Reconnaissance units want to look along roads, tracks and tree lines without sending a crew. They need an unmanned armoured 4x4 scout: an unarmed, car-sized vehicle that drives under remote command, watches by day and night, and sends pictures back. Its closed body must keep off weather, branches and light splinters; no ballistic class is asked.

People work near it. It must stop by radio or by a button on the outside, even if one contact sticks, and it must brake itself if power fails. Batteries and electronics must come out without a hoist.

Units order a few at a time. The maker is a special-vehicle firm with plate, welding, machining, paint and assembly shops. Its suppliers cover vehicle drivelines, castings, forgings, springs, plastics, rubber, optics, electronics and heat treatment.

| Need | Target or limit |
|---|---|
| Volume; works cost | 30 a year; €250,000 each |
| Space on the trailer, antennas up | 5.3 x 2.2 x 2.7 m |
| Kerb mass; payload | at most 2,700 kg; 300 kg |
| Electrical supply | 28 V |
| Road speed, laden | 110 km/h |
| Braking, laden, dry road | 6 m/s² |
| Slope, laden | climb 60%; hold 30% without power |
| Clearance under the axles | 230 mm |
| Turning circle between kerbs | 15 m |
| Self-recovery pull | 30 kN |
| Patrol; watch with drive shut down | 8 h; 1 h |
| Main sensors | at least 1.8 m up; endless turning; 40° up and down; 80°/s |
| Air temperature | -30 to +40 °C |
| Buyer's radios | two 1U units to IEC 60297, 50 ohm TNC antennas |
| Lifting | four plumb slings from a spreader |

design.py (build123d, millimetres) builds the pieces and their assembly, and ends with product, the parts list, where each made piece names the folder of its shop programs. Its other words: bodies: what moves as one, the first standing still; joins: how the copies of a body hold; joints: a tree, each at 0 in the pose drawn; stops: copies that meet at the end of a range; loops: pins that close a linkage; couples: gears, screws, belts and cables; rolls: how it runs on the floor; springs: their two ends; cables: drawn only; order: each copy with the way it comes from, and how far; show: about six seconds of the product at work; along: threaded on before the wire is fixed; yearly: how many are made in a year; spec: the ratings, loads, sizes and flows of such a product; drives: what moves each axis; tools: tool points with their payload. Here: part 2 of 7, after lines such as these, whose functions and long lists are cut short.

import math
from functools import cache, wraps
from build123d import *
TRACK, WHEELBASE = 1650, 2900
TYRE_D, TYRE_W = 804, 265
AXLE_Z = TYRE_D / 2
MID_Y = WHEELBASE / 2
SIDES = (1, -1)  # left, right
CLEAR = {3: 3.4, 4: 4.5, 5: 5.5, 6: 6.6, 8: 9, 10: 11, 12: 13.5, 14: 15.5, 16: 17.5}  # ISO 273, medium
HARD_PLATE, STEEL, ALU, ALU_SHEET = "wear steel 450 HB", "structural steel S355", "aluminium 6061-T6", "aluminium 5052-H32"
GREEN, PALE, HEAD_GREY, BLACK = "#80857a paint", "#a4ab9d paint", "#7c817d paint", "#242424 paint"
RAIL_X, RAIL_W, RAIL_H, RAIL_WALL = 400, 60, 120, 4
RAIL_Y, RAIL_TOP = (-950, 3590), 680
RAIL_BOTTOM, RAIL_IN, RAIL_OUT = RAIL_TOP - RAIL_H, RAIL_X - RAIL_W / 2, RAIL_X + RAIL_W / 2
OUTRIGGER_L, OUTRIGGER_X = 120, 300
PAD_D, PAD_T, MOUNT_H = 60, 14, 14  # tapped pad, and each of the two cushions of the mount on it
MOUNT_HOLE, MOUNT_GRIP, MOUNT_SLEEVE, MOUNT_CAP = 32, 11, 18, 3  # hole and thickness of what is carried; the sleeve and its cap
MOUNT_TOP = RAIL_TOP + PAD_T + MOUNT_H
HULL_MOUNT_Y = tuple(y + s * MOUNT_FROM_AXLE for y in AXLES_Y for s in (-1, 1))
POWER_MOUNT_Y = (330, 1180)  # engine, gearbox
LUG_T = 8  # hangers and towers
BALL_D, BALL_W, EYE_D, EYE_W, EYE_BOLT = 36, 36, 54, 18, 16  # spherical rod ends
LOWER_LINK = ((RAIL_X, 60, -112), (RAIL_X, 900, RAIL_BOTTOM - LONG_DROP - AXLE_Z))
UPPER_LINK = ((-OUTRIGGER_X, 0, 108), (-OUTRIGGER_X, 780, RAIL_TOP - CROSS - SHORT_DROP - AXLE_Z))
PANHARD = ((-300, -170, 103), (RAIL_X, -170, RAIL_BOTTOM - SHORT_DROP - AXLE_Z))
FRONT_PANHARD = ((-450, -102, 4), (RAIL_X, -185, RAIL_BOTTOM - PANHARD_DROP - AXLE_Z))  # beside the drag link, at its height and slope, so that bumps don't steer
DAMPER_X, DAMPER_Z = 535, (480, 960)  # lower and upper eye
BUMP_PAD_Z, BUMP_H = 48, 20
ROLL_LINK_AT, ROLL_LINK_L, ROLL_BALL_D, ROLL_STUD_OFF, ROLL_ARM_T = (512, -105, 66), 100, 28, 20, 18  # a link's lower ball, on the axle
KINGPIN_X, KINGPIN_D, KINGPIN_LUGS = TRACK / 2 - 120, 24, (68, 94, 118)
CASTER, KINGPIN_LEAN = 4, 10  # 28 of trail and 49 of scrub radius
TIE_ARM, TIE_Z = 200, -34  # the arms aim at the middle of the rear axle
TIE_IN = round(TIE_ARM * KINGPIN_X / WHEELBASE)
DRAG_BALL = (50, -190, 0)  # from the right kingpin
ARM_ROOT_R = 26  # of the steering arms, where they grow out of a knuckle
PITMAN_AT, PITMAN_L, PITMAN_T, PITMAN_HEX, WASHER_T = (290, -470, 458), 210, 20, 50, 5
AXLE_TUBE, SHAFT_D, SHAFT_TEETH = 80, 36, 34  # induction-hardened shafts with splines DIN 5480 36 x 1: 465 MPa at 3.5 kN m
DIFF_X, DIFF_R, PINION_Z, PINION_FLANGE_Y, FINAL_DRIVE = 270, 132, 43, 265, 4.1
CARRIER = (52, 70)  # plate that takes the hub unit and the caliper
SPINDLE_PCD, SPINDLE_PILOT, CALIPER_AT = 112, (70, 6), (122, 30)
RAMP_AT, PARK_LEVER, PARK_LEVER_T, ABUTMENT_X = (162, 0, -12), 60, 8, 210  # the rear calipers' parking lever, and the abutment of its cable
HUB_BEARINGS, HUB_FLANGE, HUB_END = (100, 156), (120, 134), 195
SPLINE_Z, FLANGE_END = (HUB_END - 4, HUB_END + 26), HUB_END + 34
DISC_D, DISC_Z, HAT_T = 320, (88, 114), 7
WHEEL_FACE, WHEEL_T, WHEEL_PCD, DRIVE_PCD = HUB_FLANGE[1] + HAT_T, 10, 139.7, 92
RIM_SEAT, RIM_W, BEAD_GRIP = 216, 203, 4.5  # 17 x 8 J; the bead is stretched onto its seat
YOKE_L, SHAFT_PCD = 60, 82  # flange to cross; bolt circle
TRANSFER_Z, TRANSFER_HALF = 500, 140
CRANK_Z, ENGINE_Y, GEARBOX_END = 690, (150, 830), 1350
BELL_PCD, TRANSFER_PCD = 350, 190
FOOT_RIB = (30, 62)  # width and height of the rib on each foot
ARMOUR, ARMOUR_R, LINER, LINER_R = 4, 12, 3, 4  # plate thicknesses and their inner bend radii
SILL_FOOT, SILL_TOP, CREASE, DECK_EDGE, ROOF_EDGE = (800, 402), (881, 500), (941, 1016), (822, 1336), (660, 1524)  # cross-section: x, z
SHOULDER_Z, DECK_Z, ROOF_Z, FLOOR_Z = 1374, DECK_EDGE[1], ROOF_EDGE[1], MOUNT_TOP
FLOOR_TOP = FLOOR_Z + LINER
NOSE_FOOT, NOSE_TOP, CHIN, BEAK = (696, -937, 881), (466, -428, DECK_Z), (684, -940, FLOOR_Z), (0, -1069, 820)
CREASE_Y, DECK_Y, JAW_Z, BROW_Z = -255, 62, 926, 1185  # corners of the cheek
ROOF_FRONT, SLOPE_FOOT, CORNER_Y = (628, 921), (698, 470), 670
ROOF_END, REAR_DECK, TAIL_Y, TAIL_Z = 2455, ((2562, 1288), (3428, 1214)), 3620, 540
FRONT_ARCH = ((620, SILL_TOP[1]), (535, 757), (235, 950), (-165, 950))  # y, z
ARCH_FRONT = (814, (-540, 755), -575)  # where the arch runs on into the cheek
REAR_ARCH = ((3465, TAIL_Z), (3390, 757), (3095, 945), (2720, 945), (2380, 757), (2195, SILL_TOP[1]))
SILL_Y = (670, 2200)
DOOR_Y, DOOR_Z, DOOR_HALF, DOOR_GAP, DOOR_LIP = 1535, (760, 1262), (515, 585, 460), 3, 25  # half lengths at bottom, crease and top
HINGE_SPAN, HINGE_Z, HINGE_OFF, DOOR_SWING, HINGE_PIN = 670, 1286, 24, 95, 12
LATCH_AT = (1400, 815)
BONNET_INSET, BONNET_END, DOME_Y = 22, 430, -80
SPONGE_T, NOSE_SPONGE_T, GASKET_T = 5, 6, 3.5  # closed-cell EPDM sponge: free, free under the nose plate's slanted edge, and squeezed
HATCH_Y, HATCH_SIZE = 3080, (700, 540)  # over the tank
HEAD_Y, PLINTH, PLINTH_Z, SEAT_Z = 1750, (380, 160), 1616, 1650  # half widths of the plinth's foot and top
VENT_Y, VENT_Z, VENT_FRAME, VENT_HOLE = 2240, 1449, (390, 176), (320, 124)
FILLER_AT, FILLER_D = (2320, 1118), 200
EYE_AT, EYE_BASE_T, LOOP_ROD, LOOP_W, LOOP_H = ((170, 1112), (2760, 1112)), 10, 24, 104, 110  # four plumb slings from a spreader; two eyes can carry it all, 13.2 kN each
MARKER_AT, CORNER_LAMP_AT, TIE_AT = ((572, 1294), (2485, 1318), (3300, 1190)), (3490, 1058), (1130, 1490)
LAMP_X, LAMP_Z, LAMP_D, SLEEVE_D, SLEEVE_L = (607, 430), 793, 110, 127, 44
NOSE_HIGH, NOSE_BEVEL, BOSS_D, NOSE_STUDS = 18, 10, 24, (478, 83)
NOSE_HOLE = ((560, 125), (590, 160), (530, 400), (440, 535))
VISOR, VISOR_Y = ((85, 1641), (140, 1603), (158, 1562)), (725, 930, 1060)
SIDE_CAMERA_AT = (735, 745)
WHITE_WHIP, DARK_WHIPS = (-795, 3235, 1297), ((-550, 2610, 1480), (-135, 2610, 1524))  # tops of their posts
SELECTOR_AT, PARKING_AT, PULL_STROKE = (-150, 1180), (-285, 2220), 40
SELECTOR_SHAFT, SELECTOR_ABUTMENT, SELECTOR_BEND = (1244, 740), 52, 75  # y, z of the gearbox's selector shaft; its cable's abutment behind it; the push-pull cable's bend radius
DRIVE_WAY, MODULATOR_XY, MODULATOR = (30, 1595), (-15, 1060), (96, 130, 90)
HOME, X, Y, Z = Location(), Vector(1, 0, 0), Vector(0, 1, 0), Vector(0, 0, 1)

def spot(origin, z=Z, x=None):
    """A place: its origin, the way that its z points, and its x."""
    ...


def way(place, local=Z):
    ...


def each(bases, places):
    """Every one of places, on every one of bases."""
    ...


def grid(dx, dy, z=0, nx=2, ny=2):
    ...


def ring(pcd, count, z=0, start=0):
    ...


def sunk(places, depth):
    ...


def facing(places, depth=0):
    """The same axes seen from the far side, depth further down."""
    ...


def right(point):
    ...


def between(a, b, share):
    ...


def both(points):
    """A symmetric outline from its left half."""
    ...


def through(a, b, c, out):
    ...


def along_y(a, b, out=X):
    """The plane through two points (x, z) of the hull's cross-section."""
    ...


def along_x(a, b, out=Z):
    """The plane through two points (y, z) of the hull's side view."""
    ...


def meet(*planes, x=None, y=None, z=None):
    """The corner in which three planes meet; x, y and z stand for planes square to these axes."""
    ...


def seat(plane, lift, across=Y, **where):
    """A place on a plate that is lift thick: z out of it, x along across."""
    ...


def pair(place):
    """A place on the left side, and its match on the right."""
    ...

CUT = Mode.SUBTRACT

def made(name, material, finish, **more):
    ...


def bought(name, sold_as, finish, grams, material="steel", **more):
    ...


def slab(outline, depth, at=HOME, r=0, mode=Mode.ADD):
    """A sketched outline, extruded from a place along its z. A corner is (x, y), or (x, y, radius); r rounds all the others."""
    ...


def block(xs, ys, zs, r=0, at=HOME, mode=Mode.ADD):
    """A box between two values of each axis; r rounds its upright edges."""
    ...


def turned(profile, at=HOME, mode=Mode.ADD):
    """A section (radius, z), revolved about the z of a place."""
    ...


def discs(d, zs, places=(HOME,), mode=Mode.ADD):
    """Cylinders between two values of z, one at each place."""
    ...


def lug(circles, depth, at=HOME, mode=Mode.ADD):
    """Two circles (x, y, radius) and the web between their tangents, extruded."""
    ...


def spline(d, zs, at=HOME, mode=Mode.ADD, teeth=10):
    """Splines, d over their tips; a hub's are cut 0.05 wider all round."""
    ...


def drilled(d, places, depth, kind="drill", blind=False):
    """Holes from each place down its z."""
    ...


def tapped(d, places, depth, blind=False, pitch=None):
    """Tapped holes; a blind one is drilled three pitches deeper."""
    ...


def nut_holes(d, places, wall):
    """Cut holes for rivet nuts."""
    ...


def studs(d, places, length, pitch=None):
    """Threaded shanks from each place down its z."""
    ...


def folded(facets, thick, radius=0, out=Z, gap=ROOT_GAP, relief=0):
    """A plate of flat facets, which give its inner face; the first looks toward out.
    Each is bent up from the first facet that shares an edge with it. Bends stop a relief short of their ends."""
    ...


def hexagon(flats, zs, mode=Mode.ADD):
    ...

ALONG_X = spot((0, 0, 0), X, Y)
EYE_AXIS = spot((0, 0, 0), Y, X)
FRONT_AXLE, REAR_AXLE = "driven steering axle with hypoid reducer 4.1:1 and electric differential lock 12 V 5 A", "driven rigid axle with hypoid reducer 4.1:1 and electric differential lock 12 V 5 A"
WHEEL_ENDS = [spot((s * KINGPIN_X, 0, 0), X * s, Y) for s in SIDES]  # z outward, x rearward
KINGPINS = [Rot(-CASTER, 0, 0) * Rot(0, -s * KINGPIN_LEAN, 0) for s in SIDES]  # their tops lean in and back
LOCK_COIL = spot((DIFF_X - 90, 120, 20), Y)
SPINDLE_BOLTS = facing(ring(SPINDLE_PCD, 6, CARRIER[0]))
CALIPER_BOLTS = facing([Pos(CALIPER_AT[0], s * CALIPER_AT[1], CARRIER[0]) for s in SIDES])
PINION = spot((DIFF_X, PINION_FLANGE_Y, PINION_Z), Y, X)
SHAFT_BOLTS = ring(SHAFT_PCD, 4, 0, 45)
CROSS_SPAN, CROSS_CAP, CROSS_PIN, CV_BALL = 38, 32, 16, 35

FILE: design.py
def carrier_plate(at):
    discs(146, CARRIER, [at])
    for side in SIDES:
        lug([(0, 0, 40), (CALIPER_AT[0], side * CALIPER_AT[1], 17)], CARRIER[1] - CARRIER[0], at * Pos(0, 0, CARRIER[0]))
    discs(SHAFT_D + 4, CARRIER, [at], CUT)
    discs(SPINDLE_PILOT[0] + 0.04, (CARRIER[1] - SPINDLE_PILOT[1] - 1, CARRIER[1]), [at], CUT)
    discs(CLEAR[12], (0, CARRIER[0] - CARRIER[1]), each(at, SPINDLE_BOLTS + CALIPER_BOLTS), CUT)


def clevis(point, axis, root):
    """Two lugs on the axle, either side of a ball; root is the circle (x, y, z, radius) that they grow from."""
    at = spot(point, axis)
    foot = Plane(at).to_local_coords(Vector(root[:3]))
    for offset in (BALL_W / 2, -BALL_W / 2 - LUG_T):
        lug([(0, 0, 23), (foot.X, foot.Y, root[3])], LUG_T, at * Pos(0, 0, offset))
    discs(EYE_BOLT + 0.5, (-BALL_W, BALL_W), [at], CUT)


def axle_housing(steered):
    """Drawn as the front axle, with its pinion toward +y. The rear axle's crown wheel lies on the other side of its pinion"""
    end = KINGPIN_X - 70 if steered else KINGPIN_X + CARRIER[0]
    bowl = lambda r, w: [(0, -w - 55), (0.35 * r, -w - 55), (0.85 * r, -w), (r, -w / 2), (r, w / 3), (0.85 * r, 0.8 * w), (0.35 * r, w + 25), (0, w + 25)]
    with BuildPart() as part:
        discs(AXLE_TUBE, (-end, end), [ALONG_X])
        turned(bowl(DIFF_R, 70), Pos(DIFF_X, 0, 0) * ALONG_X)
        turned([(0, -200), (58, -200), (52, -120), (46, -30), (40, -14), (0, -14)], PINION)
        for side in SIDES:
            clevis((side * LOWER_LINK[0][0], *LOWER_LINK[0][1:]), X, (side * RAIL_X, 0, 0, 46))
            clevis((side * DAMPER_X, 0, DAMPER_Z[0] - AXLE_Z), Y, (side * DAMPER_X, 0, 20, 34))
            block((side * RAIL_X - 30, side * RAIL_X + 30), (-25, 25), (25, BUMP_PAD_Z))
        clevis(UPPER_LINK[0], X, (UPPER_LINK[0][0], 0, 0, 46))
        discs(32, (-70, 0), [LOCK_COIL])
        px, py, pz = (FRONT_PANHARD if steered else PANHARD)[0]
        web = [(py - 26, pz - 24), (0, -36), (0, 36), (py - 26, pz + 20)] if steered else [(py - 26, pz - 24), (py + 26, pz - 40), (-20, -20), (0, 20), (py + 26, pz + 20), (py - 26, pz + 20)]
        slab(web, 24 if steered else 16, spot((px - 64, 0, 0), X, Y))
        clevis((px, py, pz), Y, (px - 44, py, pz - 2, 20))
        if not steered:  # a gusset from the tube braces the tall bracket against the rod's push
            slab([(-56, 0), (90, 0), (90, 36), (-32, 172), (-56, 172)], 10, spot((px, 0, 0), X.cross(Vector(0, py, pz)), X) * Pos(0, 0, -5))
        for side, at, lean in zip(SIDES, WHEEL_ENDS, KINGPINS):
            if steered:
                pin, (inner, outer, _) = Pos(at.position) * lean, KINGPIN_LUGS
                block((side * -84, side * -58), (-28, 28), (-outer, outer), at=pin)
                for offset in (inner, -outer):
                    lug([(0, 0, 28), (side * -56, 0, 28)], outer - inner, pin * Pos(0, 0, offset))
                ear = Pos(side * (ROLL_LINK_AT[0] - ROLL_STUD_OFF), 0) * ALONG_X  # for the anti-roll bar's link
                lug([(0, 8, 28), (*ROLL_LINK_AT[1:], 18)], side * -ROLL_ARM_T, ear)
                discs(14.1, (0, side * -ROLL_ARM_T), [ear * Pos(ROLL_LINK_AT[1:])], CUT)
                discs(KINGPIN_D + 0.1, (-outer, outer), [pin], CUT)
            else:
                carrier_plate(at)
        # Rooms for the half-shafts, the crown wheel and the pinion
        discs(AXLE_TUBE - 16, (50 - end, end - 50), [ALONG_X], CUT)
        discs(SHAFT_D + 0.1, (-end - 30, end + 30), [ALONG_X], CUT)
        turned(bowl(DIFF_R - 9, 62), Pos(DIFF_X, 0, 0) * ALONG_X, CUT)
        turned([(0, -205), (40, -205), (40, -140), (20.05, -140), (20.05, 0), (0, 0)], PINION, CUT)
    return part.part


def yoke(at):
    """One fork of a cross joint whose centre is at a place: its pins along x, its shaft toward -z."""
    for offset in (CROSS_SPAN - 12, -CROSS_SPAN):
        lug([(0, 0, 13), (0, -32, 13.5)], 12, at * ALONG_X * Pos(0, 0, offset))
    block((-CROSS_SPAN, CROSS_SPAN), (-14, 14), (-48, -34), at=at)
    discs(CROSS_PIN + 0.1, (-CROSS_SPAN, CROSS_SPAN), [at * ALONG_X], CUT)


def splined_end(at, start):
    discs(SHAFT_D, (start, SPLINE_Z[0] - 1), [at])
    spline(SHAFT_D - 0.2, (SPLINE_Z[0] - 1, SPLINE_Z[1]), at, teeth=SHAFT_TEETH)
    tapped(10, [at * Pos(0, 0, SPLINE_Z[1])], 20)


def half_shaft(side, steered):
    """From its side gear in the differential to a wheel end."""
    at = WHEEL_ENDS[side < 0]
    start = side * DIFF_X - KINGPIN_X
    with BuildPart() as part:
        turned([(0, start + 14), (26, start + 14), (36, start + 26), (36, start + 32), (SHAFT_D / 2, start + 32), (SHAFT_D / 2, -48), (0, -48)], at)
        if steered:
            discs(SHAFT_D, (-48, -20), [at])
            with Locations(at):
                Sphere(CV_BALL)
        else:
            splined_end(at, -48)
    return part.part


def crown_wheel():
    """The crown wheel on the differential's cage, along z."""
    with BuildPart() as part:
        turned([(0, -90), (34, -90), (60, -60), (102, -60), (102, -35), (66, -35), (46, -34), (46, 40), (30, 70), (0, 70)])
        discs(72.2, (-32.1, 32.1), mode=CUT)
        discs(SHAFT_D + 0.1, (-90, 70), mode=CUT)
        discs(16, (-40, 40), [ALONG_X])
    return part.part


def drive_flange(at):
    discs(104, (-12, 0), [at])
    tapped(12, each(at, SHAFT_BOLTS), 12)


def pinion():
    with BuildPart() as part:
        turned([(0, -200), (28, -200), (34, -170), (34, -140.1), (20, -140.1), (20, -13.9), (30, -13.9), (30, -12), (0, -12)])
        drive_flange(HOME)
    return part.part


def knuckle(side):
    """A tempered forging with its steering arms. The kingpin's centre is at the origin, in the vehicle's axes."""
    at = spot((0, 0, 0), X * side, Y)
    with BuildPart() as part:
        pin, (inner, middle, outer) = KINGPINS[side < 0], KINGPIN_LUGS
        for offset in (middle + 0.1, -outer):
            lug([(0, 0, 28), (side * 100, 0, 28)], outer - middle - 0.1, pin * Pos(0, 0, offset))
        block((-60, 60), (-180, 180), (CARRIER[1], 180), at=at, mode=CUT)
        block([side * x for x in CARRIER], (-28, 28), (-100, 120), at=Rot(-CASTER, 0, 0))
        discs(KINGPIN_D, (inner + 2, middle + 10), [pin, pin * Rot(180, 0, 0)])
        arms = [(-side * TIE_IN, TIE_ARM, TIE_Z - BALL_W / 2, 62)] + [(*DRAG_BALL[:2], DRAG_BALL[2] - BALL_W / 2, -76)] * (side < 0)
        for x, y, top, root in arms:
            lug([(side * (CARRIER[1] - 1 - ARM_ROOT_R), root, ARM_ROOT_R), (x, y, 18)], 20, Pos(0, 0, top - 20))
            lug([(0, 0, 70), (root, side * (top - 10), ARM_ROOT_R + 8)], CARRIER[1] - CARRIER[0], at * Pos(0, 0, CARRIER[0]))  # the carrier plate runs out under the arm's whole root
            drilled(EYE_BOLT + 0.02, [Pos(x, y, top)], 20, "ream")
        carrier_plate(at)
        discs(20, (0, 60), each(at, SPINDLE_BOLTS), CUT)
        discs(23, (0, 60), each(at, CALIPER_BOLTS), CUT)
    return part.part


@bought("Front axle housing", FRONT_AXLE, BLACK, 45100)
def make_front_axle_housing():
    return axle_housing(True)


@bought("Front crown wheel", FRONT_AXLE, "steel", 10500)
def make_front_crown_wheel():
    return crown_wheel()


@bought("Front left half-shaft", FRONT_AXLE, "steel", 4100)
def make_front_left_half_shaft():
    return half_shaft(1, True)


@bought("Front right half-shaft", FRONT_AXLE, "steel", 8300)
def make_front_right_half_shaft():
    return half_shaft(-1, True)


@bought("Front pinion", FRONT_AXLE, "steel", 3400)
def make_front_pinion():
    return pinion()


@bought("Left knuckle", FRONT_AXLE, BLACK, 6800)
def make_left_knuckle():
    return knuckle(1)


@bought("Right knuckle", FRONT_AXLE, BLACK, 8400)
def make_right_knuckle():
    return knuckle(-1)


@bought("Stub shaft", FRONT_AXLE, "steel", 2600)
def make_stub_shaft():
    """Its bell is the outer race of a constant-velocity joint on the kingpin's axis."""
    with BuildPart() as part:
        turned([(0, -14), (42, -14), (46, -8), (46, 16), (28, 42), (SHAFT_D / 2, 48), (0, 48)])
        Sphere(CV_BALL + 0.05, mode=CUT)
        splined_end(HOME, 48)
    return part.part


@bought("Rear axle housing", REAR_AXLE, BLACK, 46800)
def make_rear_axle_housing():
    with BuildPart() as part:
        add(axle_housing(False).mirror(Plane.XZ))
    return part.part


@bought("Rear crown wheel", REAR_AXLE, "steel", 10500)
def make_rear_crown_wheel():
    return crown_wheel()


@bought("Rear left half-shaft", REAR_AXLE, "steel", 5200)
def make_rear_left_half_shaft():
    return half_shaft(1, False)


@bought("Rear right half-shaft", REAR_AXLE, "steel", 9400)
def make_rear_right_half_shaft():
    return half_shaft(-1, False)


@bought("Rear pinion", REAR_AXLE, "steel", 3400)
def make_rear_pinion():
    return pinion()


# ======================================== Hubs, brakes and wheels ========================================
HUB_UNIT = "full-floating hub unit, 2 x tapered roller bearing 32010, 6 x 139.7"
WHEEL_STUDS, DRIVE_BOLTS = ring(WHEEL_PCD, 6, WHEEL_FACE + WHEEL_T), ring(DRIVE_PCD, 6, HUB_END + 14, 30)
DRIVE_DOWELS, BEARING_W = ring(DRIVE_PCD, 6, HUB_END), 20


@bought("Spindle", HUB_UNIT, "steel", 2500)
def make_spindle():
    inner, nut = HUB_BEARINGS[0], HUB_BEARINGS[1] + BEARING_W
    with BuildPart() as part:
        bore, pilot, start = SHAFT_D / 2 + 0.5, SPINDLE_PILOT[0] / 2, CARRIER[1] - SPINDLE_PILOT[1]
        turned([(bore, start), (pilot - 1, start), (pilot, start + 1), (pilot, CARRIER[1]), (70, CARRIER[1]), (70, CARRIER[1] + 14), (31, CARRIER[1] + 14), (31, inner), (25, inner), (25, nut), (bore, nut)])
        studs(50, [Pos(0, 0, nut + 13)], 13, 1.5)
        discs(2 * bore, (nut, nut + 13), mode=CUT)
        tapped(12, sunk(SPINDLE_BOLTS, CARRIER[1] - CARRIER[0]), 14)
    return part.part


@bought("Bearing cone", HUB_UNIT, "steel", 220)
def make_bearing_cone():
    """32010, 50 x 80 x 20: the cone with its rollers, large end at z = 0."""
    with BuildPart() as part:
        turned([(25, 0), (31, 0), (31, 3), (37, 3), (33, 17), (29, 17), (29, BEARING_W), (25, BEARING_W)])
    return part.part


@bought("Bearing cup", HUB_UNIT, "steel", 140)
def make_bearing_cup():
    with BuildPart() as part:
        turned([(37.03, 3), (40, 3), (40, BEARING_W), (33.03, BEARING_W), (33.03, 17)])
    return part.part


@bought("Spindle nut", HUB_UNIT, "steel", 150)
def make_spindle_nut():
    with BuildPart() as part:
        turned([(0, 0), (30, 0), (35, 3), (35, 11), (0, 11)])
        tapped(50, [Pos(0, 0, 11)], 11, pitch=1.5)
    return part.part


@bought("Hub seal", HUB_UNIT, "black rubber", 40, "rubber NBR")
def make_hub_seal():
    with BuildPart() as part:
        turned([(30, 3), (33, 0), (40, 0), (40, 8), (37, 8), (37, 3), (34, 3), (30, 6)])
    return part.part


@bought("Hub", HUB_UNIT, "blackened steel", 5000)
def make_hub():
    inner, outer = HUB_BEARINGS[0] + BEARING_W, HUB_BEARINGS[1]
    with BuildPart() as part:
        turned([(40, 90), (50, 90), (50, 100), (52, 100), (52, HUB_FLANGE[0]), (88, HUB_FLANGE[0]), (88, HUB_FLANGE[1]), (53, HUB_FLANGE[1]), (53, HUB_END), (40, HUB_END),
                (40, outer), (35, outer), (35, inner), (40, inner)])
        studs(12, ring(WHEEL_PCD, 6, HUB_FLANGE[1] + 40), 40, 1.5)
        tapped(8, sunk(DRIVE_BOLTS, 14), 20)
        discs(8, (0, 11), DRIVE_DOWELS)  # hardened dowels carry the torque: 250 MPa at 3.5 kN m
    return part.part


@bought("Speed ring", HUB_UNIT, "steel", 150)
def make_speed_ring():
    teeth = [(58 if k % 4 < 2 else 55, math.radians(2.5 * k)) for k in range(144)]
    with BuildPart() as part:
        slab([(r * math.cos(a), r * math.sin(a)) for r, a in teeth], 10, Pos(0, 0, 90))
        discs(100, (90, 100), mode=CUT)
    return part.part


@bought("Drive flange", "dowelled drive flange, splines DIN 5480 36 x 1", "blackened steel", 1200)
def make_drive_flange():
    with BuildPart() as part:
        turned([(0, SPLINE_Z[0]), (39, SPLINE_Z[0]), (39.98, SPLINE_Z[0] + 1), (39.98, HUB_END), (52.5, HUB_END), (52.5, HUB_END + 14), (32, HUB_END + 14), (28, FLANGE_END), (0, FLANGE_END)])
        spline(SHAFT_D - 0.2, SPLINE_Z, mode=CUT, teeth=SHAFT_TEETH)
        discs(CLEAR[8], (0, -14), DRIVE_BOLTS, CUT)
        discs(8.03, (0, 14), DRIVE_DOWELS, CUT)
        discs(CLEAR[10], (HUB_END, FLANGE_END), mode=CUT)
    return part.part


@bought("Brake disc", "ventilated brake disc 320 x 26", "cast iron", 9000, "cast iron")
def make_brake_disc():
    (a, b), rim = DISC_Z, DISC_D / 2
    with BuildPart() as part:
        turned([(53.1, HUB_FLANGE[1]), (90, HUB_FLANGE[1]), (90, a), (rim, a), (rim, a + 9), (rim - 12, a + 9), (rim - 12, b - 9), (rim, b - 9), (rim, b), (97, b), (97, WHEEL_FACE), (53.1, WHEEL_FACE)])
        discs(13, (0, -HAT_T), sunk(WHEEL_STUDS, WHEEL_T), CUT)
    return part.part


def caliper_body():
    slab([(102, -62), (150, -72), (172, -60), (184, -24), (184, 24), (172, 60), (150, 72), (102, 62)], 62, Pos(0, 0, CARRIER[1]), 6)
    discs(DISC_D + 6, (DISC_Z[0] - 0.3, DISC_Z[1] + 0.3), mode=CUT)
    tapped(12, sunk(CALIPER_BOLTS, CARRIER[1] - CARRIER[0]), 15)


@bought("Caliper", "brake caliper with four pistons 45, pads and wheel speed sensor", "#3a3a3a paint", 4300)
def make_caliper():
    with BuildPart() as part:
        caliper_body()
    return part.part


# The smaller rear piston area puts 64% of the braking on the front. Parking: 1.1 kN on each lever clamps with 17.7 kN, 3.6 kN m on the axle against 3.1 on a 30% slope.
REAR_CALIPER = "sliding brake caliper with piston 48, ball-ramp parking lever 20:1, cable abutment, pads and wheel speed sensor"
PARK_SWING = 2 * math.degrees(math.asin(PULL_STROKE / 2 / PARK_LEVER))
PARK_LINE, PARK_Z = PARK_LEVER * math.cos(math.radians(PARK_SWING / 2)), RAMP_AT[2] - PARK_LEVER_T / 2  # where the cable runs


def rear_caliper(side):
    """The ramp's housing stands inboard; its lever and the cable's abutment hang below it."""
    (x, _, face), line = RAMP_AT, side * PARK_LINE
    with BuildPart() as part:
        caliper_body()
        discs(40, (face, CARRIER[1]), [Pos(x, 0)])
        lug([(x, 0, 18), (ABUTMENT_X, line, 14)], 8, Pos(0, 0, face))
        block((ABUTMENT_X - 4, ABUTMENT_X + 4), (line - 11, line + 11), (face - 14, face))
        discs(7.5, (-4, 4), [Pos(ABUTMENT_X, line, PARK_Z) * ALONG_X], CUT)
        turned([(0, 0), (8.05, 0), (8.05, 39.9), (15.05, 39.9), (15.05, 50.1), (0, 50.1)], Pos(RAMP_AT), CUT)
    return part.part


@bought("Left rear caliper", REAR_CALIPER, "#3a3a3a paint", 4500)
def make_left_rear_caliper():
    return rear_caliper(1)


@bought("Right rear caliper", REAR_CALIPER, "#3a3a3a paint", 4500)
def make_right_rear_caliper():
    return rear_caliper(-1)


def cable_lever():
    """With its spindle and its ramp or detent disc; the lever points along x."""
    with BuildPart() as part:
        lug([(0, 0, 14), (PARK_LEVER, 0, 7)], PARK_LEVER_T - 0.2, Pos(0, 0, -PARK_LEVER_T))
        turned([(0, -1), (8, -1), (8, 40), (15, 40), (15, 50), (0, 50)])
    return part.part


@bought("Parking lever", REAR_CALIPER, "zinc steel", 220)
def make_parking_lever():
    return cable_lever()


WHEEL_MID = TRACK / 2 - KINGPIN_X


@bought("Rim", "steel wheel 17 x 8 J, 6 x 139.7", "#1f1f20 paint", 12500)
def make_rim():
    a, b, r = WHEEL_MID - RIM_W / 2, WHEEL_MID + RIM_W / 2, RIM_SEAT
    with BuildPart() as part:
        turned([(r + 17, a - 9), (r + 17, a), (r, a), (r, a + 24), (r - 12, a + 40), (r - 16, b - 50), (r, b - 30), (r, b), (r + 17, b), (r + 17, b + 9), (r + 12, b + 9), (r + 10, b + 4),
                (r - 4, b + 4), (r - 4, b - 28), (r - 20, b - 48), (r - 20, b - 56), (150, WHEEL_FACE + 22), (120, WHEEL_FACE + 22), (96, WHEEL_FACE + WHEEL_T), (53.3, WHEEL_FACE + WHEEL_T),
                (53.3, WHEEL_FACE), (100, WHEEL_FACE), (122, WHEEL_FACE + 16), (150, WHEEL_FACE + 16), (r - 20, b - 63), (r - 16, a + 38), (r - 4, a + 22), (r - 4, a - 4), (r + 10, a - 4), (r + 12, a - 9)])
        discs(13, (0, -WHEEL_T), WHEEL_STUDS, CUT)
        discs(46, (0, 40), ring(310, 10, WHEEL_FACE), CUT)
    return part.part


@bought("Wheel nut", "wheel nut M12 x 1.5 with flat seat, 21 across flats", "blackened steel", 50)
def make_wheel_nut():
    with BuildPart() as part:
        discs(26, (0, 4))
        hexagon(21, (4, 20))
        tapped(12, [Pos(0, 0, 20)], 20, pitch=1.5)
    return part.part


@bought("Tyre", "all-terrain tyre 265/70 R17", "#353332 rubber", 20000, "rubber NR")
def make_tyre():
    r, w, bead = TYRE_D / 2, TYRE_W / 2, RIM_W / 2
    with BuildPart() as part:
        with BuildSketch(Plane.XZ):
            with BuildLine():
                Polyline((RIM_SEAT + 24, bead - 14), (RIM_SEAT - BEAD_GRIP, bead - 18), (RIM_SEAT - BEAD_GRIP, bead), (RIM_SEAT + 18, bead))
                ThreePointArc((RIM_SEAT + 18, bead), (310, w), (r - 20, w - 5))
                ThreePointArc((r - 20, w - 5), (r - 7, w - 13), (r - 2, w - 28))
                Polyline((r - 2, w - 28), (r - 1, 66), (r - 10, 64), (r - 10, 57), (r, 55), (r, 26), (r - 10, 24), (r - 10, 17), (r, 15), (r, 0), (r - 24, 0), (r - 26, w - 46))
                ThreePointArc((r - 26, w - 46), (310, w - 11), (RIM_SEAT + 24, bead - 14))
            make_face()
            mirror(about=Plane.XZ)
        revolve(axis=Axis.Z)
    return part.part


# ======================================== Propeller shafts and steering ========================================
PROP_SHAFT, STEERING_GEAR = "propeller shaft with two cross joints and sliding spline", "steering gear motor, brushless 28 V 1.5 kW, 25:1 worm and 25:1 ball nut, with CAN driver and two absolute angle sensors"
PROP_ENDS = (Vector(DIFF_X, MID_Y - TRANSFER_HALF - YOKE_L, TRANSFER_Z), Vector(DIFF_X, PINION_FLANGE_Y + YOKE_L, AXLE_Z + PINION_Z))
PROP_L = (PROP_ENDS[1] - PROP_ENDS[0]).length
STEERING_BOLTS = each(spot((RAIL_IN - 14, PITMAN_AT[1], RAIL_TOP - RAIL_H / 2), -X, Y), grid(160, 70))


@bought("Flange yoke", PROP_SHAFT, BLACK, 1100)
def make_flange_yoke():
    """The flange's face is at z = 0. Its four bolts fit their holes closely, and centre it."""
    with BuildPart() as part:
        discs(104, (0, YOKE_L - 48))
        yoke(Pos(0, 0, YOKE_L))
        discs(12.1, (0, YOKE_L - 48), SHAFT_BOLTS, CUT)
    return part.part


@bought("Shaft cross", PROP_SHAFT, "steel", 350)
def make_shaft_cross():
    with BuildPart() as part:
        for axis in (ALONG_X, EYE_AXIS):
            discs(CROSS_PIN, (-CROSS_SPAN, CROSS_SPAN), [axis])
            discs(CROSS_PIN + 5, (12.1 - CROSS_SPAN, CROSS_SPAN - 12.1), [axis])
    return part.part


@bought("Slip yoke", PROP_SHAFT, BLACK, 1900)
def make_slip_yoke():
    with BuildPart() as part:
        yoke(spot((0, 0, 0), -Z, Y))
        discs(50, (48, 220))
        spline(36, (90, 220), mode=CUT)
    return part.part


@bought("Shaft tube", PROP_SHAFT, BLACK, 4300)
def make_shaft_tube():
    with BuildPart() as part:
        spline(36, (130, 260))
        turned([(0, 260), (20, 260), (28, 280), (28, PROP_L - 48), (0, PROP_L - 48)])
        yoke(spot((0, 0, PROP_L), Z, Y))
    return part.part


@bought("Steering gear", STEERING_GEAR, "#3a3a3a paint", 19000)
def make_steering_gear():
    """The output's axis is z; the pitman arm's underside is z = 0."""
    wall, mid = RAIL_IN - PITMAN_AT[0], RAIL_TOP - RAIL_H / 2 - PITMAN_AT[2]
    with BuildPart() as part:
        turned([(0, 32), (42, 32), (48, 90), (66, 104), (66, 215), (40, 228), (0, 228)])
        block((0, wall), (-56, 56), (mid - 50, mid + 50))
        block((wall - 14, wall), (-98, 98), (mid - 52, mid + 52))
        turned([(0, 130), (44, 130), (44, 235), (54, 240), (54, 390), (46, 400), (0, 400)], Pos(-85, -20, 0))
        turned([(0, 30), (30.05, 30), (30.05, 120), (50.05, 120), (50.05, 160), (0, 160)], mode=CUT)
        discs(CLEAR[12], (0, -14), each(Pos(PITMAN_AT).inverse(), STEERING_BOLTS), CUT)
    return part.part


@bought("Steering shaft", STEERING_GEAR, "steel", 5100)
def make_steering_shaft():
    with BuildPart() as part:
        turned([(0, PITMAN_T), (30, PITMAN_T), (30, 120.1), (50, 120.1), (50, 159.9), (0, 159.9)])
        hexagon(PITMAN_HEX, (0.5, PITMAN_T))
        studs(16, [Pos(0, 0, 0.5)], 28)
    return part.part


@made("Pitman arm", "alloy steel 42CrMo4", BLACK)
def make_pitman_arm():
    """Quenched and tempered to 32 HRC."""
    with BuildPart() as part:
        lug([(0, 0, 46), (0, PITMAN_L, 19)], PITMAN_T)
        hexagon(PITMAN_HEX + 0.04, (0, PITMAN_T), CUT)
        drilled(EYE_BOLT, [Pos(0, PITMAN_L, PITMAN_T)], PITMAN_T, "ream")
    return part.part


@made("Pitman washer", STEEL, "zinc steel")
def make_pitman_washer():
    with BuildPart() as part:
        with BuildSketch():
            Circle(35)
            Circle(8.5, mode=CUT)
        extrude(amount=WASHER_T)
    return part.part


# ======================================== Engine and transmission ========================================
ENGINE, GEARBOX, TRANSFER = ("turbo diesel motor, 2.8 l, 120 kW, 400 N m, with water-cooled charge cooler, starter and 28 V 5 kW alternator", "six-speed automatic gearbox with parking pawl and oil-to-coolant cooler",
                             "two-speed transfer gearbox, 1:1 and 2.5:1, with shift motor 12 V 8 A and a centre differential lock that a spring applies and a 28 V 5 W coil holds off")
CRANK = spot((0, 0, CRANK_Z), Y, -X)  # z rearward, x to the right, y up
BELL_BOLTS, TRANSFER_BOLTS = ring(BELL_PCD, 6, ENGINE_Y[1] + 14, 30), facing(ring(TRANSFER_PCD, 4, GEARBOX_END - 14, 45))
OUTPUT = (-DIFF_X, TRANSFER_Z - CRANK_Z)
TURBO_OUTLET = (262, 120, 700)
SELECTOR = spot((SELECTOR_AT[0] + PARK_LEVER_T / 2, *SELECTOR_SHAFT), X, Z)  # on the face of the selector shaft's boss: z inward, x up, y forward


def feet(y, root):
    """Two ribbed feet that stand on the rubber mounts."""
    sole = spot((0, MOUNT_TOP - CRANK_Z, y), Y, X)
    top, toe = MOUNT_TOP - CRANK_Z + MOUNT_GRIP, OUTRIGGER_X - PAD_D / 2 - 4
    for side in SIDES:
        lug([(side * root, 0, 48), (side * OUTRIGGER_X, 0, 32)], MOUNT_GRIP, sole)
        slab([(side * x, top + high) for x, high in ((100, 0), (toe, 0), (toe, 12), (60, FOOT_RIB[1]))], FOOT_RIB[0], Pos(0, 0, y - FOOT_RIB[0] / 2))
    discs(MOUNT_HOLE, (0, MOUNT_GRIP), each(sole, grid(2 * OUTRIGGER_X, 0, ny=1)), CUT)


@bought("Engine", ENGINE, "#6b6e70 paint", 229000, "cast iron")
def make_engine():
    """Along the crankshaft: z is the vehicle's y, and y is up."""
    a, b = ENGINE_Y
    with BuildPart() as part:
        slab([(-150, -40), (150, -40), (165, 60), (115, 170), (115, 340), (130, 350), (130, 440), (95, 505), (-95, 505), (-130, 440), (-130, 350), (-115, 340), (-115, 170), (-165, 60)],
             b - a - 60, Pos(0, 0, a), 12)  # block, head and cam cover
        slab([(-135, -30), (135, -30), (105, -170), (-105, -170)], 400, Pos(0, 0, b - 470), 20)  # sump
        turned([(0, b - 70), (150, b - 70), (192, b - 22), (192, b), (150, b), (150, b - 45), (0, b - 45)])  # flywheel housing
        turned([(0, a + 90), (36, a + 90), (46, a + 110), (46, b - 130), (0, b - 110)], Pos(-190, 385, 0))  # inlet plenum
        turned([(0, a + 90), (30, a + 90), (30, b - 150), (0, b - 150)], Pos(172, 345, 0))  # exhaust manifold
        for k in range(4):
            discs(44, (-190, 172), [spot((0, 365, a + 140 + 112 * k), X)])
        x, y, z = TURBO_OUTLET
        turned([(0, z - 230), (30, z - 230), (30, z - 190), (72, z - 180), (72, z - 140), (30, z - 125), (30, z - 95), (68, z - 85), (68, z - 40), (36, z - 25), (36, z), (0, z)], Pos(x, y, 0))
        lug([(x, y, 30), (172, 345, 28)], 44, Pos(0, 0, z - 85))
        discs(60.2, (z - 22, z), [Pos(x, y, 0)], CUT)
        turned([(0, a - 30), (34, a - 30), (34, a), (70, a + 10), (82, a + 30), (82, a + 125), (60, a + 140), (0, a + 140)], Pos(-192, 215, 0))  # alternator
        turned([(0, b - 300), (44, b - 300), (48, b - 280), (48, b - 40), (0, b - 40)], Pos(-190, 70, 0))  # starter
        feet(POWER_MOUNT_Y[0], 130)
        discs(60.1, (a, b), mode=CUT)
        tapped(10, sunk(BELL_BOLTS, 14), 20)
    return part.part


@bought("Crankshaft", ENGINE, "steel", 34000)
def make_crankshaft():
    a, b = ENGINE_Y
    with BuildPart() as part:
        turned([(0, a - 32), (80, a - 32), (80, a - 6), (40, a - 6), (40, a - 0.1), (30, a - 0.1), (30, b - 44.9), (140, b - 44.9), (140, b - 10), (0, b - 10)])
        spline(36, (b - 40, b - 10), mode=CUT)
    return part.part


@bought("Gearbox", GEARBOX, "aluminium", 53000, "aluminium")
def make_gearbox():
    a, b = ENGINE_Y[1], GEARBOX_END
    with BuildPart() as part:
        turned([(150, a), (192, a), (192, a + 14), (160, a + 14), (158, a + 120), (122, a + 190), (112, b - 90), (76, b - 50), (76, b - 14), (112, b - 14), (112, b), (20.05, b),
                (20.05, b - 100), (90, b - 100), (90, a + 170), (20.05, a + 170), (20.05, a + 130), (146, a + 115)])
        block((-110, 110), (-165, -96), (a + 190, b - 110), 10)  # valve body and pan
        feet(POWER_MOUNT_Y[1], 145)
        boss = CRANK.inverse() * SELECTOR
        discs(40, (0, 56), [boss])
        lug([(0, 0, 18), (PARK_LINE, -SELECTOR_ABUTMENT, 14)], 8, boss)
        block((PARK_LINE - 11, PARK_LINE + 11), (-SELECTOR_ABUTMENT - 4, 4 - SELECTOR_ABUTMENT), (-14, 0), at=boss)
        discs(7.5, (-4, 4), [boss * Pos(PARK_LINE, -SELECTOR_ABUTMENT, -PARK_LEVER_T / 2) * EYE_AXIS], CUT)
        turned([(0, 0), (8.05, 0), (8.05, 39.9), (15.05, 39.9), (15.05, 50.1), (0, 50.1)], boss, CUT)
        discs(CLEAR[10], (0, -14), BELL_BOLTS + TRANSFER_BOLTS, CUT)
    return part.part

@bought("Selector lever", GEARBOX, "zinc steel", 220)
def make_selector_lever():
    """It stands in drive; the cable pulls it through neutral and reverse to park."""
    return cable_lever()


@bought("Torque converter", GEARBOX, "steel", 17000)
def make_torque_converter():
    a = ENGINE_Y[1]
    with BuildPart() as part:
        spline(36, (a - 38, a - 8))
        turned([(0, a - 8), (30, a - 8), (125, a + 10), (138, a + 45), (125, a + 90), (20, a + 105), (20, a + 170.1), (70, a + 170.1), (70, a + 250), (40, a + 250), (40, a + 300), (0, a + 300)])
    return part.part


@bought("Gearbox output", GEARBOX, "steel", 11000)
def make_gearbox_output():
    a, b = ENGINE_Y[1], GEARBOX_END
    with BuildPart() as part:
        turned([(0, a + 300.5), (40.5, a + 300.5), (40.5, a + 250.5), (84, a + 250.5), (84, b - 100.1), (20, b - 100.1), (20, b), (0, b)])
        spline(36, (b, b + 40))
    return part.part


TRANSFER_WHEEL, IDLER = math.floor(math.hypot(*OUTPUT) / 2 - 0.2), (OUTPUT[0] / 2, OUTPUT[1] / 2, MID_Y)
SHIFT_MOTOR, SHIFT_MOTOR_D = Pos(-DRIVE_WAY[0], -70, DRIVE_WAY[1]), 76  # it picks the range and opens the centre differential's lock, which the coil then holds off


@bought("Transfer case", TRANSFER, "aluminium", 22000, "aluminium")
def make_transfer_case():
    a, b = GEARBOX_END, 2 * MID_Y - GEARBOX_END
    with BuildPart() as part:
        lug([(0, 0, 116), (*OUTPUT, 94)], b - a, Pos(0, 0, a))
        discs(96, (-TRANSFER_HALF + 14, TRANSFER_HALF - 14), [Pos(*OUTPUT, MID_Y)])
        lug([(0, 0, 85), (*OUTPUT, 86)], 60.2, Pos(0, 0, MID_Y - 30.1), CUT)
        discs(40, (-31, 31), [Pos(IDLER)])
        discs(SHIFT_MOTOR_D, (b - DRIVE_WAY[1], 35), [SHIFT_MOTOR])
        discs(56.1, (a, b - 20), mode=CUT)
        discs(56.1, (-50.5, 50.5), [Pos(*OUTPUT, MID_Y)], CUT)
        discs(40.1, (-TRANSFER_HALF, TRANSFER_HALF), [Pos(*OUTPUT, MID_Y)], CUT)
        tapped(10, sunk(TRANSFER_BOLTS, 14), 20)
    return part.part


@bought("Transfer input", TRANSFER, "steel", 9000)
def make_transfer_input():
    with BuildPart() as part:
        discs(56, (GEARBOX_END + 1, MID_Y + 75))
        discs(TRANSFER_WHEEL, (MID_Y - 30, MID_Y + 30))
        spline(36, (GEARBOX_END, GEARBOX_END + 42), mode=CUT)
    return part.part


@bought("Transfer idler", TRANSFER, "steel", 4500)
def make_transfer_idler():
    with BuildPart() as part:
        turned([(20.05, -30), (TRANSFER_WHEEL / 2, -30), (TRANSFER_WHEEL / 2, 30), (20.05, 30)])
    return part.part


@bought("Transfer output", TRANSFER, "steel", 7000)
def make_transfer_output():
    """The output wheel, which is the cage of the centre differential."""
    with BuildPart() as part:
        discs(56, (-50, 50))
        discs(TRANSFER_WHEEL, (-30, 30))
        discs(72.2, (-22.1, 22.1), mode=CUT)
        discs(40.1, (-50, 50), mode=CUT)
        discs(16, (-40, 40), [ALONG_X])
    return part.part


@bought("Output shaft", TRANSFER, "steel", 2100)
def make_output_shaft():
    """From its side gear in the centre differential to a propeller shaft's flange."""
    with BuildPart() as part:
        turned([(0, 9), (28, 9), (36, 17), (36, 22), (20, 22), (20, TRANSFER_HALF - 12), (0, TRANSFER_HALF - 12)])
        drive_flange(Pos(0, 0, TRANSFER_HALF))
    return part.part


# ======================================== Hull: planes and corners ========================================
def plate(name, finish=GREEN):
    return made(name, HARD_PLATE, finish)


LOWER, UPPER = along_y(SILL_TOP, CREASE), along_y(CREASE, DECK_EDGE)
SHOULDER = along_y((meet(UPPER, y=0, z=SHOULDER_Z).X, SHOULDER_Z), ROOF_EDGE)
DECK, ROOF = Plane.XY.offset(DECK_Z), Plane.XY.offset(ROOF_Z)
GLACIS = along_x(NOSE_FOOT[1:], NOSE_TOP[1:])
CREASE_START, DECK_CORNER = Vector(CREASE[0], CREASE_Y, CREASE[1]), Vector(DECK_EDGE[0], DECK_Y, DECK_Z)
CHEEK = through(CREASE_START, DECK_CORNER, NOSE_FOOT, X)
JAW_START, BROW_END = meet(CHEEK, LOWER, z=JAW_Z), meet(CHEEK, GLACIS, z=BROW_Z)
JAW, FASCIA = through(JAW_START, NOSE_FOOT, CHIN, X), through(NOSE_FOOT, CHIN, BEAK, -Y)
ROOF_CORNER, SLOPE_CORNER, CORNER_FOOT = Vector(*ROOF_FRONT, ROOF_Z), Vector(*SLOPE_FOOT, DECK_Z + ARMOUR), meet(UPPER, y=CORNER_Y, z=DECK_Z + ARMOUR)
SLOPE, CORNER = along_x((ROOF_FRONT[1], ROOF_Z), (SLOPE_FOOT[1], DECK_Z + ARMOUR)), through(ROOF_CORNER, SLOPE_CORNER, CORNER_FOOT, Z)
BACK, AFT = along_x((ROOF_END, ROOF_Z), REAR_DECK[0]), along_x(*REAR_DECK)
TAIL = along_x(REAR_DECK[1], (TAIL_Y, CREASE[1]))
CORNER_PLATE = [ROOF_CORNER, SLOPE_CORNER, CORNER_FOOT, meet(CORNER, UPPER, SHOULDER), meet(CORNER, SHOULDER, ROOF)]
BACK_EDGE = [meet(BACK, SHOULDER, ROOF), meet(BACK, UPPER, SHOULDER), meet(BACK, UPPER, AFT.offset(ARMOUR))]
TAIL_EDGE = [meet(BACK, UPPER, AFT), meet(AFT, TAIL, UPPER), Vector(CREASE[0], TAIL_Y, CREASE[1]), meet(LOWER, y=TAIL_Y, z=TAIL_Z)]
flank = lambda plane, y, z, lift=ARMOUR: seat(plane, lift, y=y, z=z)

VENTS = pair(flank(SHOULDER, VENT_Y, VENT_Z))
VENT_SCREWS = grid(175, 150, 2 * LINER, nx=3)
VENT_NUTS = sunk(each(VENTS, VENT_SCREWS), 2 * LINER)
EYE_SEATS = [p for at in EYE_AT for p in pair(flank(UPPER, *at))]
EYE_BOLTS = grid(50, 120, EYE_BASE_T)
MARKERS = [p for at in MARKER_AT for p in pair(flank(UPPER, *at))]
CORNER_LAMPS, FILLER = pair(flank(UPPER, *CORNER_LAMP_AT)), pair(flank(UPPER, *FILLER_AT))[1]
HINGES = [p for s in SIDES for p in pair(flank(UPPER, DOOR_Y + s * HINGE_SPAN / 2, HINGE_Z, ARMOUR + HINGE_OFF))]  # x along the pin, y up the plate
LEAF_T = 14
LEAF_BOLTS, STRAP_BOLTS = ([Pos(x, y, LEAF_T - HINGE_OFF) for x, y in at] for at in (((-44, 46), (44, 46)), ((-23, -66), (23, -66), (-23, -92), (23, -92))))
DOOR_TURNS = [Pos(0, DOOR_Y) * Rot(0, 0, turn) * Pos(0, -DOOR_Y) for turn in (0, 180)]
LATCHES = pair(flank(LOWER, *LATCH_AT))
on_side = lambda side, places: [p for p in places if p.position.X * side > 0]


def door_outline(grow=0, depth=0):
    """Three corners of the front edge from the bottom up, then three of the rear edge."""
    low, high = LOWER.offset(-depth), UPPER.offset(-depth)
    return [[meet(low, y=DOOR_Y + s * (DOOR_HALF[0] + grow), z=DOOR_Z[0] - grow), meet(low, high, y=DOOR_Y + s * (DOOR_HALF[1] + grow)),
             meet(high, y=DOOR_Y + s * (DOOR_HALF[2] + grow), z=DOOR_Z[1] + grow)] for s in (-1, 1)]


def handed(points, side):
    return [Vector(p) if side > 0 else right(Vector(p)) for p in points]


def side_plate(side):
    """Sill, lower side, upper side and shoulder, folded from one blank."""
    fore, aft = door_outline()
    front_arch, rear_arch = ([meet(LOWER, y=y, z=z) for y, z in arch] for arch in (FRONT_ARCH, REAR_ARCH))
    lower = [CREASE_START, fore[1], fore[0], aft[0], aft[1], *TAIL_EDGE[2:], *rear_arch, *front_arch, meet(LOWER, JAW, z=ARCH_FRONT[0]), JAW_START]
    upper = [CREASE_START, DECK_CORNER, meet(UPPER, CORNER, DECK), CORNER_PLATE[3], BACK_EDGE[1], *TAIL_EDGE[:3], aft[1], aft[2], fore[2], fore[1]]
    shoulder = [*CORNER_PLATE[3:], *BACK_EDGE[:2]]
    sill = [rear_arch[-1], front_arch[0], *(Vector(SILL_FOOT[0], y, SILL_FOOT[1]) for y in SILL_Y)]
    with BuildPart() as part:
        folded([handed(f, side) for f in (lower, upper, shoulder, sill)], ARMOUR, ARMOUR_R, X * side)
        vent = VENTS[side < 0]
        block((-VENT_HOLE[0] / 2, VENT_HOLE[0] / 2), (-VENT_HOLE[1] / 2, VENT_HOLE[1] / 2), (-ARMOUR, 0), 6, vent, CUT)
        nut_holes(6, on_side(side, VENT_NUTS), ARMOUR)
        nut_holes(8, on_side(side, MARKERS + CORNER_LAMPS), ARMOUR)
        discs(CLEAR[10], (0, -ARMOUR), sunk(each(on_side(side, EYE_SEATS), EYE_BOLTS), EYE_BASE_T), CUT)
        discs(CLEAR[8], (0, -ARMOUR), sunk(each(on_side(side, HINGES), LEAF_BOLTS), LEAF_T), CUT)
        if side < 0:
            discs(80.6, (-ARMOUR, 0), [FILLER], CUT)
    return part.part


@plate("Left side plate")
def make_left_side_plate():
    return side_plate(1)


@plate("Right side plate")
def make_right_side_plate():
    return side_plate(-1)


def cheek(side):
    """The front corner: cheek, brow and jaw."""
    main = [CREASE_START, DECK_CORNER, BROW_END, NOSE_FOOT, JAW_START]
    arch = [meet(JAW, y=ARCH_FRONT[2], z=FLOOR_Z), meet(JAW, y=ARCH_FRONT[1][0], z=ARCH_FRONT[1][1]), meet(LOWER, JAW, z=ARCH_FRONT[0])]
    with BuildPart() as part:
        folded([handed(f, side) for f in (main, [DECK_CORNER, NOSE_TOP, BROW_END], [JAW_START, NOSE_FOOT, CHIN, *arch])], ARMOUR, ARMOUR_R, X * side)
    return part.part


@plate("Left cheek")
def make_left_cheek():
    return cheek(1)


@plate("Right cheek")
def make_right_cheek():
    return cheek(-1)


NOSE = seat(GLACIS, ARMOUR, X, x=0, z=NOSE_FOOT[2] + ARMOUR * GLACIS.z_dir.Z)  # y up the glacis
NOSE_FACE = GASKET_T + NOSE_HIGH + ARMOUR
mirrored = lambda half: [*half, *((-x, y) for x, y in reversed(half))]
row = lambda at, z=0, count=3: [Pos(at[0] * (2 * k / (count - 1) - 1), at[1], z) for k in range(count)]


@plate("Glacis", PALE)
def make_glacis():
    with BuildPart() as part:
        folded([both([Vector(NOSE_FOOT), BROW_END, Vector(NOSE_TOP)])], ARMOUR)
        slab(mirrored(NOSE_HOLE), -ARMOUR, NOSE, 20, CUT)
    return part.part


@plate("Beak plate", PALE)
def make_beak_plate():
    with BuildPart() as part:
        folded([both([between(NOSE_FOOT, BEAK, 0.0076), Vector(BEAK)])], ARMOUR)
    return part.part


LAMP_HOLES = [p for x in LAMP_X for p in pair(seat(FASCIA, 0, FASCIA.z_dir.cross(Z), x=x, z=LAMP_Z))]
LAMP_TILT = math.acos(-FASCIA.z_dir.Y)
LAMPS = [spot(p.position + Y * SLEEVE_L, -Y, Vector(way(p).X, 0, way(p).Z)) for p in LAMP_HOLES]  # z forward from the sleeve's back
LAMP_SCREWS = facing(ring((LAMP_D + SLEEVE_D) / 2, 3, -5))


@plate("Fascia")
def make_fascia():
    half = [NOSE_FOOT, CHIN, meet(FASCIA, x=0, z=FLOOR_Z), BEAK]
    with BuildPart() as part:
        folded([handed(half, s) for s in SIDES], ARMOUR, ARMOUR_R, -Y)
        discs(LAMP_D, (0, ARMOUR), LAMP_HOLES, CUT)
    return part.part


@made("Lamp sleeve", STEEL, GREEN)
def make_lamp_sleeve():
    with BuildPart() as part:
        turned([(LAMP_D / 2, 0), (SLEEVE_D / 2, 0), (SLEEVE_D / 2, 2 * SLEEVE_L), (LAMP_D / 2, 2 * SLEEVE_L)])
        split(bisect_by=Plane((0, 0, SLEEVE_L), z_dir=(math.sin(LAMP_TILT), 0, math.cos(LAMP_TILT))), keep=Keep.BOTTOM)
        tapped(4, sunk(LAMP_SCREWS, 5), 9, True)
    return part.part


LAMP_UNIT = "sealed LED projector lamp 90 mm, 28 V 30 W"


@bought("Lamp", LAMP_UNIT, "#3b3a40 paint", 620, "aluminium")
def make_lamp():
    with BuildPart() as part:
        turned([(0, -52), (34, -52), (48, -36), (48, -5), (SLEEVE_D / 2, -5), (SLEEVE_D / 2, 0), (54.7, 0), (54.7, 10), (47, 22), (42, 22), (42, 16), (0, 16)])
        discs(CLEAR[4], (0, -5), LAMP_SCREWS, CUT)
    return part.part


def dome(r, base, edge, top):
    """A lens or radome about z."""
    with BuildSketch(Plane.XZ) as section:
        with BuildLine():
            Polyline((0, top), (0, base), (r, base), (r, edge))
            TangentArc((0, top), (r, edge), tangent=(1, 0))
        make_face()
    revolve(section.sketch, Axis.Z)


@bought("Lamp lens", LAMP_UNIT, "#6f6c9c plastic", 150, "glass")
def make_lamp_lens():
    with BuildPart() as part:
        dome(42, 16, 22, 40)
    return part.part


def inset(outline, by):
    """A convex outline (x, y), anticlockwise, made smaller all round."""
    points = [Vector(*p) for p in outline]
    normals = [Z.cross(b - a).normalized() for a, b in zip(points, points[1:] + points[:1])]
    return [tuple(p + (m + n) * by / (1 + m.dot(n)))[:2] for p, m, n in zip(points, normals[-1:] + normals, normals)]


DECK_OUTLINE = mirrored([NOSE_TOP[:2], (DECK_EDGE[0], DECK_Y), (DECK_EDGE[0], BONNET_END + BONNET_INSET)])
BONNET_SCREWS = [Pos(x, y, DECK_Z + 2 * ARMOUR + GASKET_T) for x, y in [*inset(DECK_OUTLINE, BONNET_INSET + 24), (0, NOSE_TOP[1] + BONNET_INSET + 24), (0, BONNET_END - 24)]]
BONNET_NUTS = sunk(BONNET_SCREWS, ARMOUR + GASKET_T)
DOME_SCREWS = facing(each(Pos(0, DOME_Y, DECK_Z + ARMOUR + GASKET_T), ring(90, 3, 0, 90)))


@plate("Foredeck")
def make_foredeck():
    with BuildPart() as part:
        end, ledge = meet(UPPER, CORNER, DECK), Vector(-20, 20)  # the ledge carries the roof's foot
        folded([both([Vector(NOSE_TOP), DECK_CORNER, end, end + ledge, Vector(*SLOPE_FOOT, DECK_Z) + ledge])], ARMOUR)
        slab(inset(DECK_OUTLINE, BONNET_INSET + 48), ARMOUR, Pos(0, 0, DECK_Z), 30, CUT)
        nut_holes(8, BONNET_NUTS, ARMOUR)
    return part.part


@made("Bonnet gasket", "foam", "black rubber")
def make_bonnet_gasket():
    with BuildPart() as part:
        slab(inset(DECK_OUTLINE, BONNET_INSET + 2), SPONGE_T, Pos(0, 0, DECK_Z + ARMOUR), 20)
        slab(inset(DECK_OUTLINE, BONNET_INSET + 46), SPONGE_T, Pos(0, 0, DECK_Z + ARMOUR), 30, CUT)
        discs(CLEAR[8], (0, SPONGE_T), BONNET_NUTS, CUT)
    return part.part


@plate("Bonnet")
def make_bonnet():
    with BuildPart() as part:
        slab(inset(DECK_OUTLINE, BONNET_INSET), ARMOUR, Pos(0, 0, DECK_Z + ARMOUR + GASKET_T), 20)
        discs(CLEAR[8], (0, -ARMOUR), BONNET_SCREWS, CUT)
        discs(CLEAR[6], (0, -ARMOUR), DOME_SCREWS, CUT)
        discs(20, (DECK_Z, DECK_Z + 20), [Pos(0, DOME_Y)], CUT)
    return part.part


@bought("Satellite antenna", "GNSS antenna with radome 160 mm, TNC 50 ohm", "white plastic", 450, "ASA")
def make_satellite_antenna():
    with BuildPart() as part:
        dome(80, 0, 26, 50)
        tapped(6, facing(ring(90, 3, 0, 90)), 12)
    return part.part


SIDE_CAMERAS = pair(seat(CORNER, ARMOUR, Z.cross(CORNER.z_dir), x=SIDE_CAMERA_AT[0], y=SIDE_CAMERA_AT[1]))  # y up the plate
CAMERA_SCREWS = grid(92, 0, 4, ny=1)


@plate("Corner plate", PALE)
def make_corner_plate():
    with BuildPart() as part:
        folded([CORNER_PLATE], ARMOUR)
        nut_holes(5, sunk(each(SIDE_CAMERAS[0], CAMERA_SCREWS), 4), ARMOUR)
        discs(14, (0, -ARMOUR), SIDE_CAMERAS[:1], CUT)
    return part.part


SIDE_CAMERA = "wide-angle camera in a sloped-foot housing, Ethernet with PoE, 3 W"
CAMERA_FRONT = Pos(0, -40) * Rot(90 - math.degrees(math.acos(CORNER.z_dir.Z)), 0, 0)  # upright, at the foot of the camera's face
LENS_AT = CAMERA_FRONT * Pos(0, 30)


@bought("Side camera", SIDE_CAMERA, "#5d605d paint", 420, "aluminium")
def make_side_camera():
    with BuildPart() as part:
        slab(symmetric([(36, 0), (30, 54, 8)]), -70, CAMERA_FRONT)
        split(bisect_by=Plane.XY)
        block((-54, 54), (-16, 16), (0, 4), 6)
        discs(CLEAR[5], (0, -4), CAMERA_SCREWS, CUT)
        discs(34, (-5, 5), [LENS_AT], CUT)
    return part.part


@bought("Side camera lens", SIDE_CAMERA, "black plastic", 20, "glass")
def make_side_camera_lens():
    with BuildPart() as part:
        dome(17, -5, 1, 8)
    return part.part


ROOF_TOP = ROOF_Z + ARMOUR
LIDAR_WAY, LEAD_WAY_D = Pos(0, VISOR_Y[2] - 60, ROOF_TOP), 20
VISOR_T, VISOR_FOOT, VISOR_WALL = 2, 28, along_y(*VISOR[1:])
VISOR_SCREWS = each(Pos(0, (VISOR_Y[1] + VISOR_Y[2]) / 2, ROOF_TOP + VISOR_T), grid(2 * round(meet(VISOR_WALL, y=0, z=ROOF_TOP).X + 17), 90))


@plate("Roof")
def make_roof():
    """Front slope, roof and rear wall."""
    with BuildPart() as part:
        folded([both([ROOF_CORNER, CORNER_PLATE[4], BACK_EDGE[0]]), both([SLOPE_CORNER, ROOF_CORNER]), both(BACK_EDGE)], ARMOUR, ARMOUR_R)
        discs(260, (ROOF_Z, ROOF_TOP), [Pos(0, HEAD_Y)], CUT)
        discs(LEAD_WAY_D, (0, -ARMOUR), [LIDAR_WAY], CUT)
        nut_holes(6, sunk(VISOR_SCREWS, VISOR_T), ARMOUR)
    return part.part


HATCH = seat(AFT, ARMOUR, X, x=0, y=HATCH_Y)
HATCH_SCREWS = grid(HATCH_SIZE[0] / 2 + 20, HATCH_SIZE[1] + 40, ARMOUR + GASKET_T, nx=3)
WHIP_POSTS = [Pos(p) for p in (WHITE_WHIP, *DARK_WHIPS)]
WHIP_WAY_D, WHIP_WAYS = 20, [seat(AFT, ARMOUR, X, x=p.position.X, y=p.position.Y) for p in WHIP_POSTS]
STOP_BUTTONS, ISOLATOR = [seat(TAIL, ARMOUR, X, x=s * 700, z=1120) for s in SIDES], seat(TAIL, ARMOUR, X, x=520, z=1120)
TAIL_LAMPS = [spot((s * 780, TAIL_Y + ARMOUR, 900), Y, X) for s in SIDES]
TAIL_NUTS, PANEL_HOLE = sunk(each(HATCH, HATCH_SCREWS), ARMOUR + GASKET_T) + TAIL_LAMPS, 22.5  # IEC 60947-5-1, D22


def around_hatch(margin, zs, r, at=HOME, mode=Mode.ADD):
    w, h = (v / 2 + margin for v in HATCH_SIZE)
    block((-w, w), (-h, h), zs, r, at, mode)


@plate("Tail plate")
def make_tail_plate():
    """Rear deck and the two facets of the tail."""
    with BuildPart() as part:
        ledge = meet(AFT, x=TAIL_EDGE[0].X - 16, y=TAIL_EDGE[0].Y - 10)
        folded([both([ledge, *TAIL_EDGE[:2]]), both(TAIL_EDGE[1:3]), both(TAIL_EDGE[2:])], ARMOUR, ARMOUR_R)
        around_hatch(0, (-ARMOUR, 0), 20, HATCH, CUT)
        nut_holes(8, TAIL_NUTS, ARMOUR)
        discs(PANEL_HOLE, (0, -ARMOUR), STOP_BUTTONS + [ISOLATOR], CUT)
        discs(WHIP_WAY_D, (0, -ARMOUR), WHIP_WAYS, CUT)
    return part.part


@made("Hatch gasket", "foam", "black rubber")
def make_hatch_gasket():
    with BuildPart() as part:
        around_hatch(38, (0, SPONGE_T), 20)
        around_hatch(2, (0, SPONGE_T), 20, mode=CUT)
        discs(CLEAR[8], (0, SPONGE_T), sunk(HATCH_SCREWS, ARMOUR + GASKET_T), CUT)
    return part.part


@plate("Tank hatch")
def make_tank_hatch():
    with BuildPart() as part:
        around_hatch(40, (GASKET_T, GASKET_T + ARMOUR), 20)
        discs(CLEAR[8], (0, -ARMOUR), HATCH_SCREWS, CUT)
    return part.part


def octagon(half, z):
    return [Vector(half / math.cos(math.pi / 8), 0, z).rotate(Axis.Z, 22.5 + 45 * k) for k in range(8)]


@plate("Plinth half")
def make_plinth_half():
    foot, top = octagon(PLINTH[0], ROOF_TOP), octagon(PLINTH[1], PLINTH_Z)
    with BuildPart() as part:
        folded([[foot[k], foot[k + 1], top[k + 1], top[k]] for k in range(4)], ARMOUR, ARMOUR_R)
    return part.part


@plate("Plinth top")
def make_plinth_top():
    with BuildPart() as part:
        slab([(p.X, p.Y) for p in octagon(PLINTH[1], 0)], ARMOUR, Pos(0, 0, PLINTH_Z), 40)
        discs(210, (PLINTH_Z, SEAT_Z), mode=CUT)
    return part.part


# ======================================== Hull: floor and inner walls ========================================
HULL_BOLTS = [Pos(s * RAIL_X, y, FLOOR_TOP) for y in HULL_MOUNT_Y for s in SIDES]
wall_x = lambda z: meet(LOWER, y=0, z=z).X
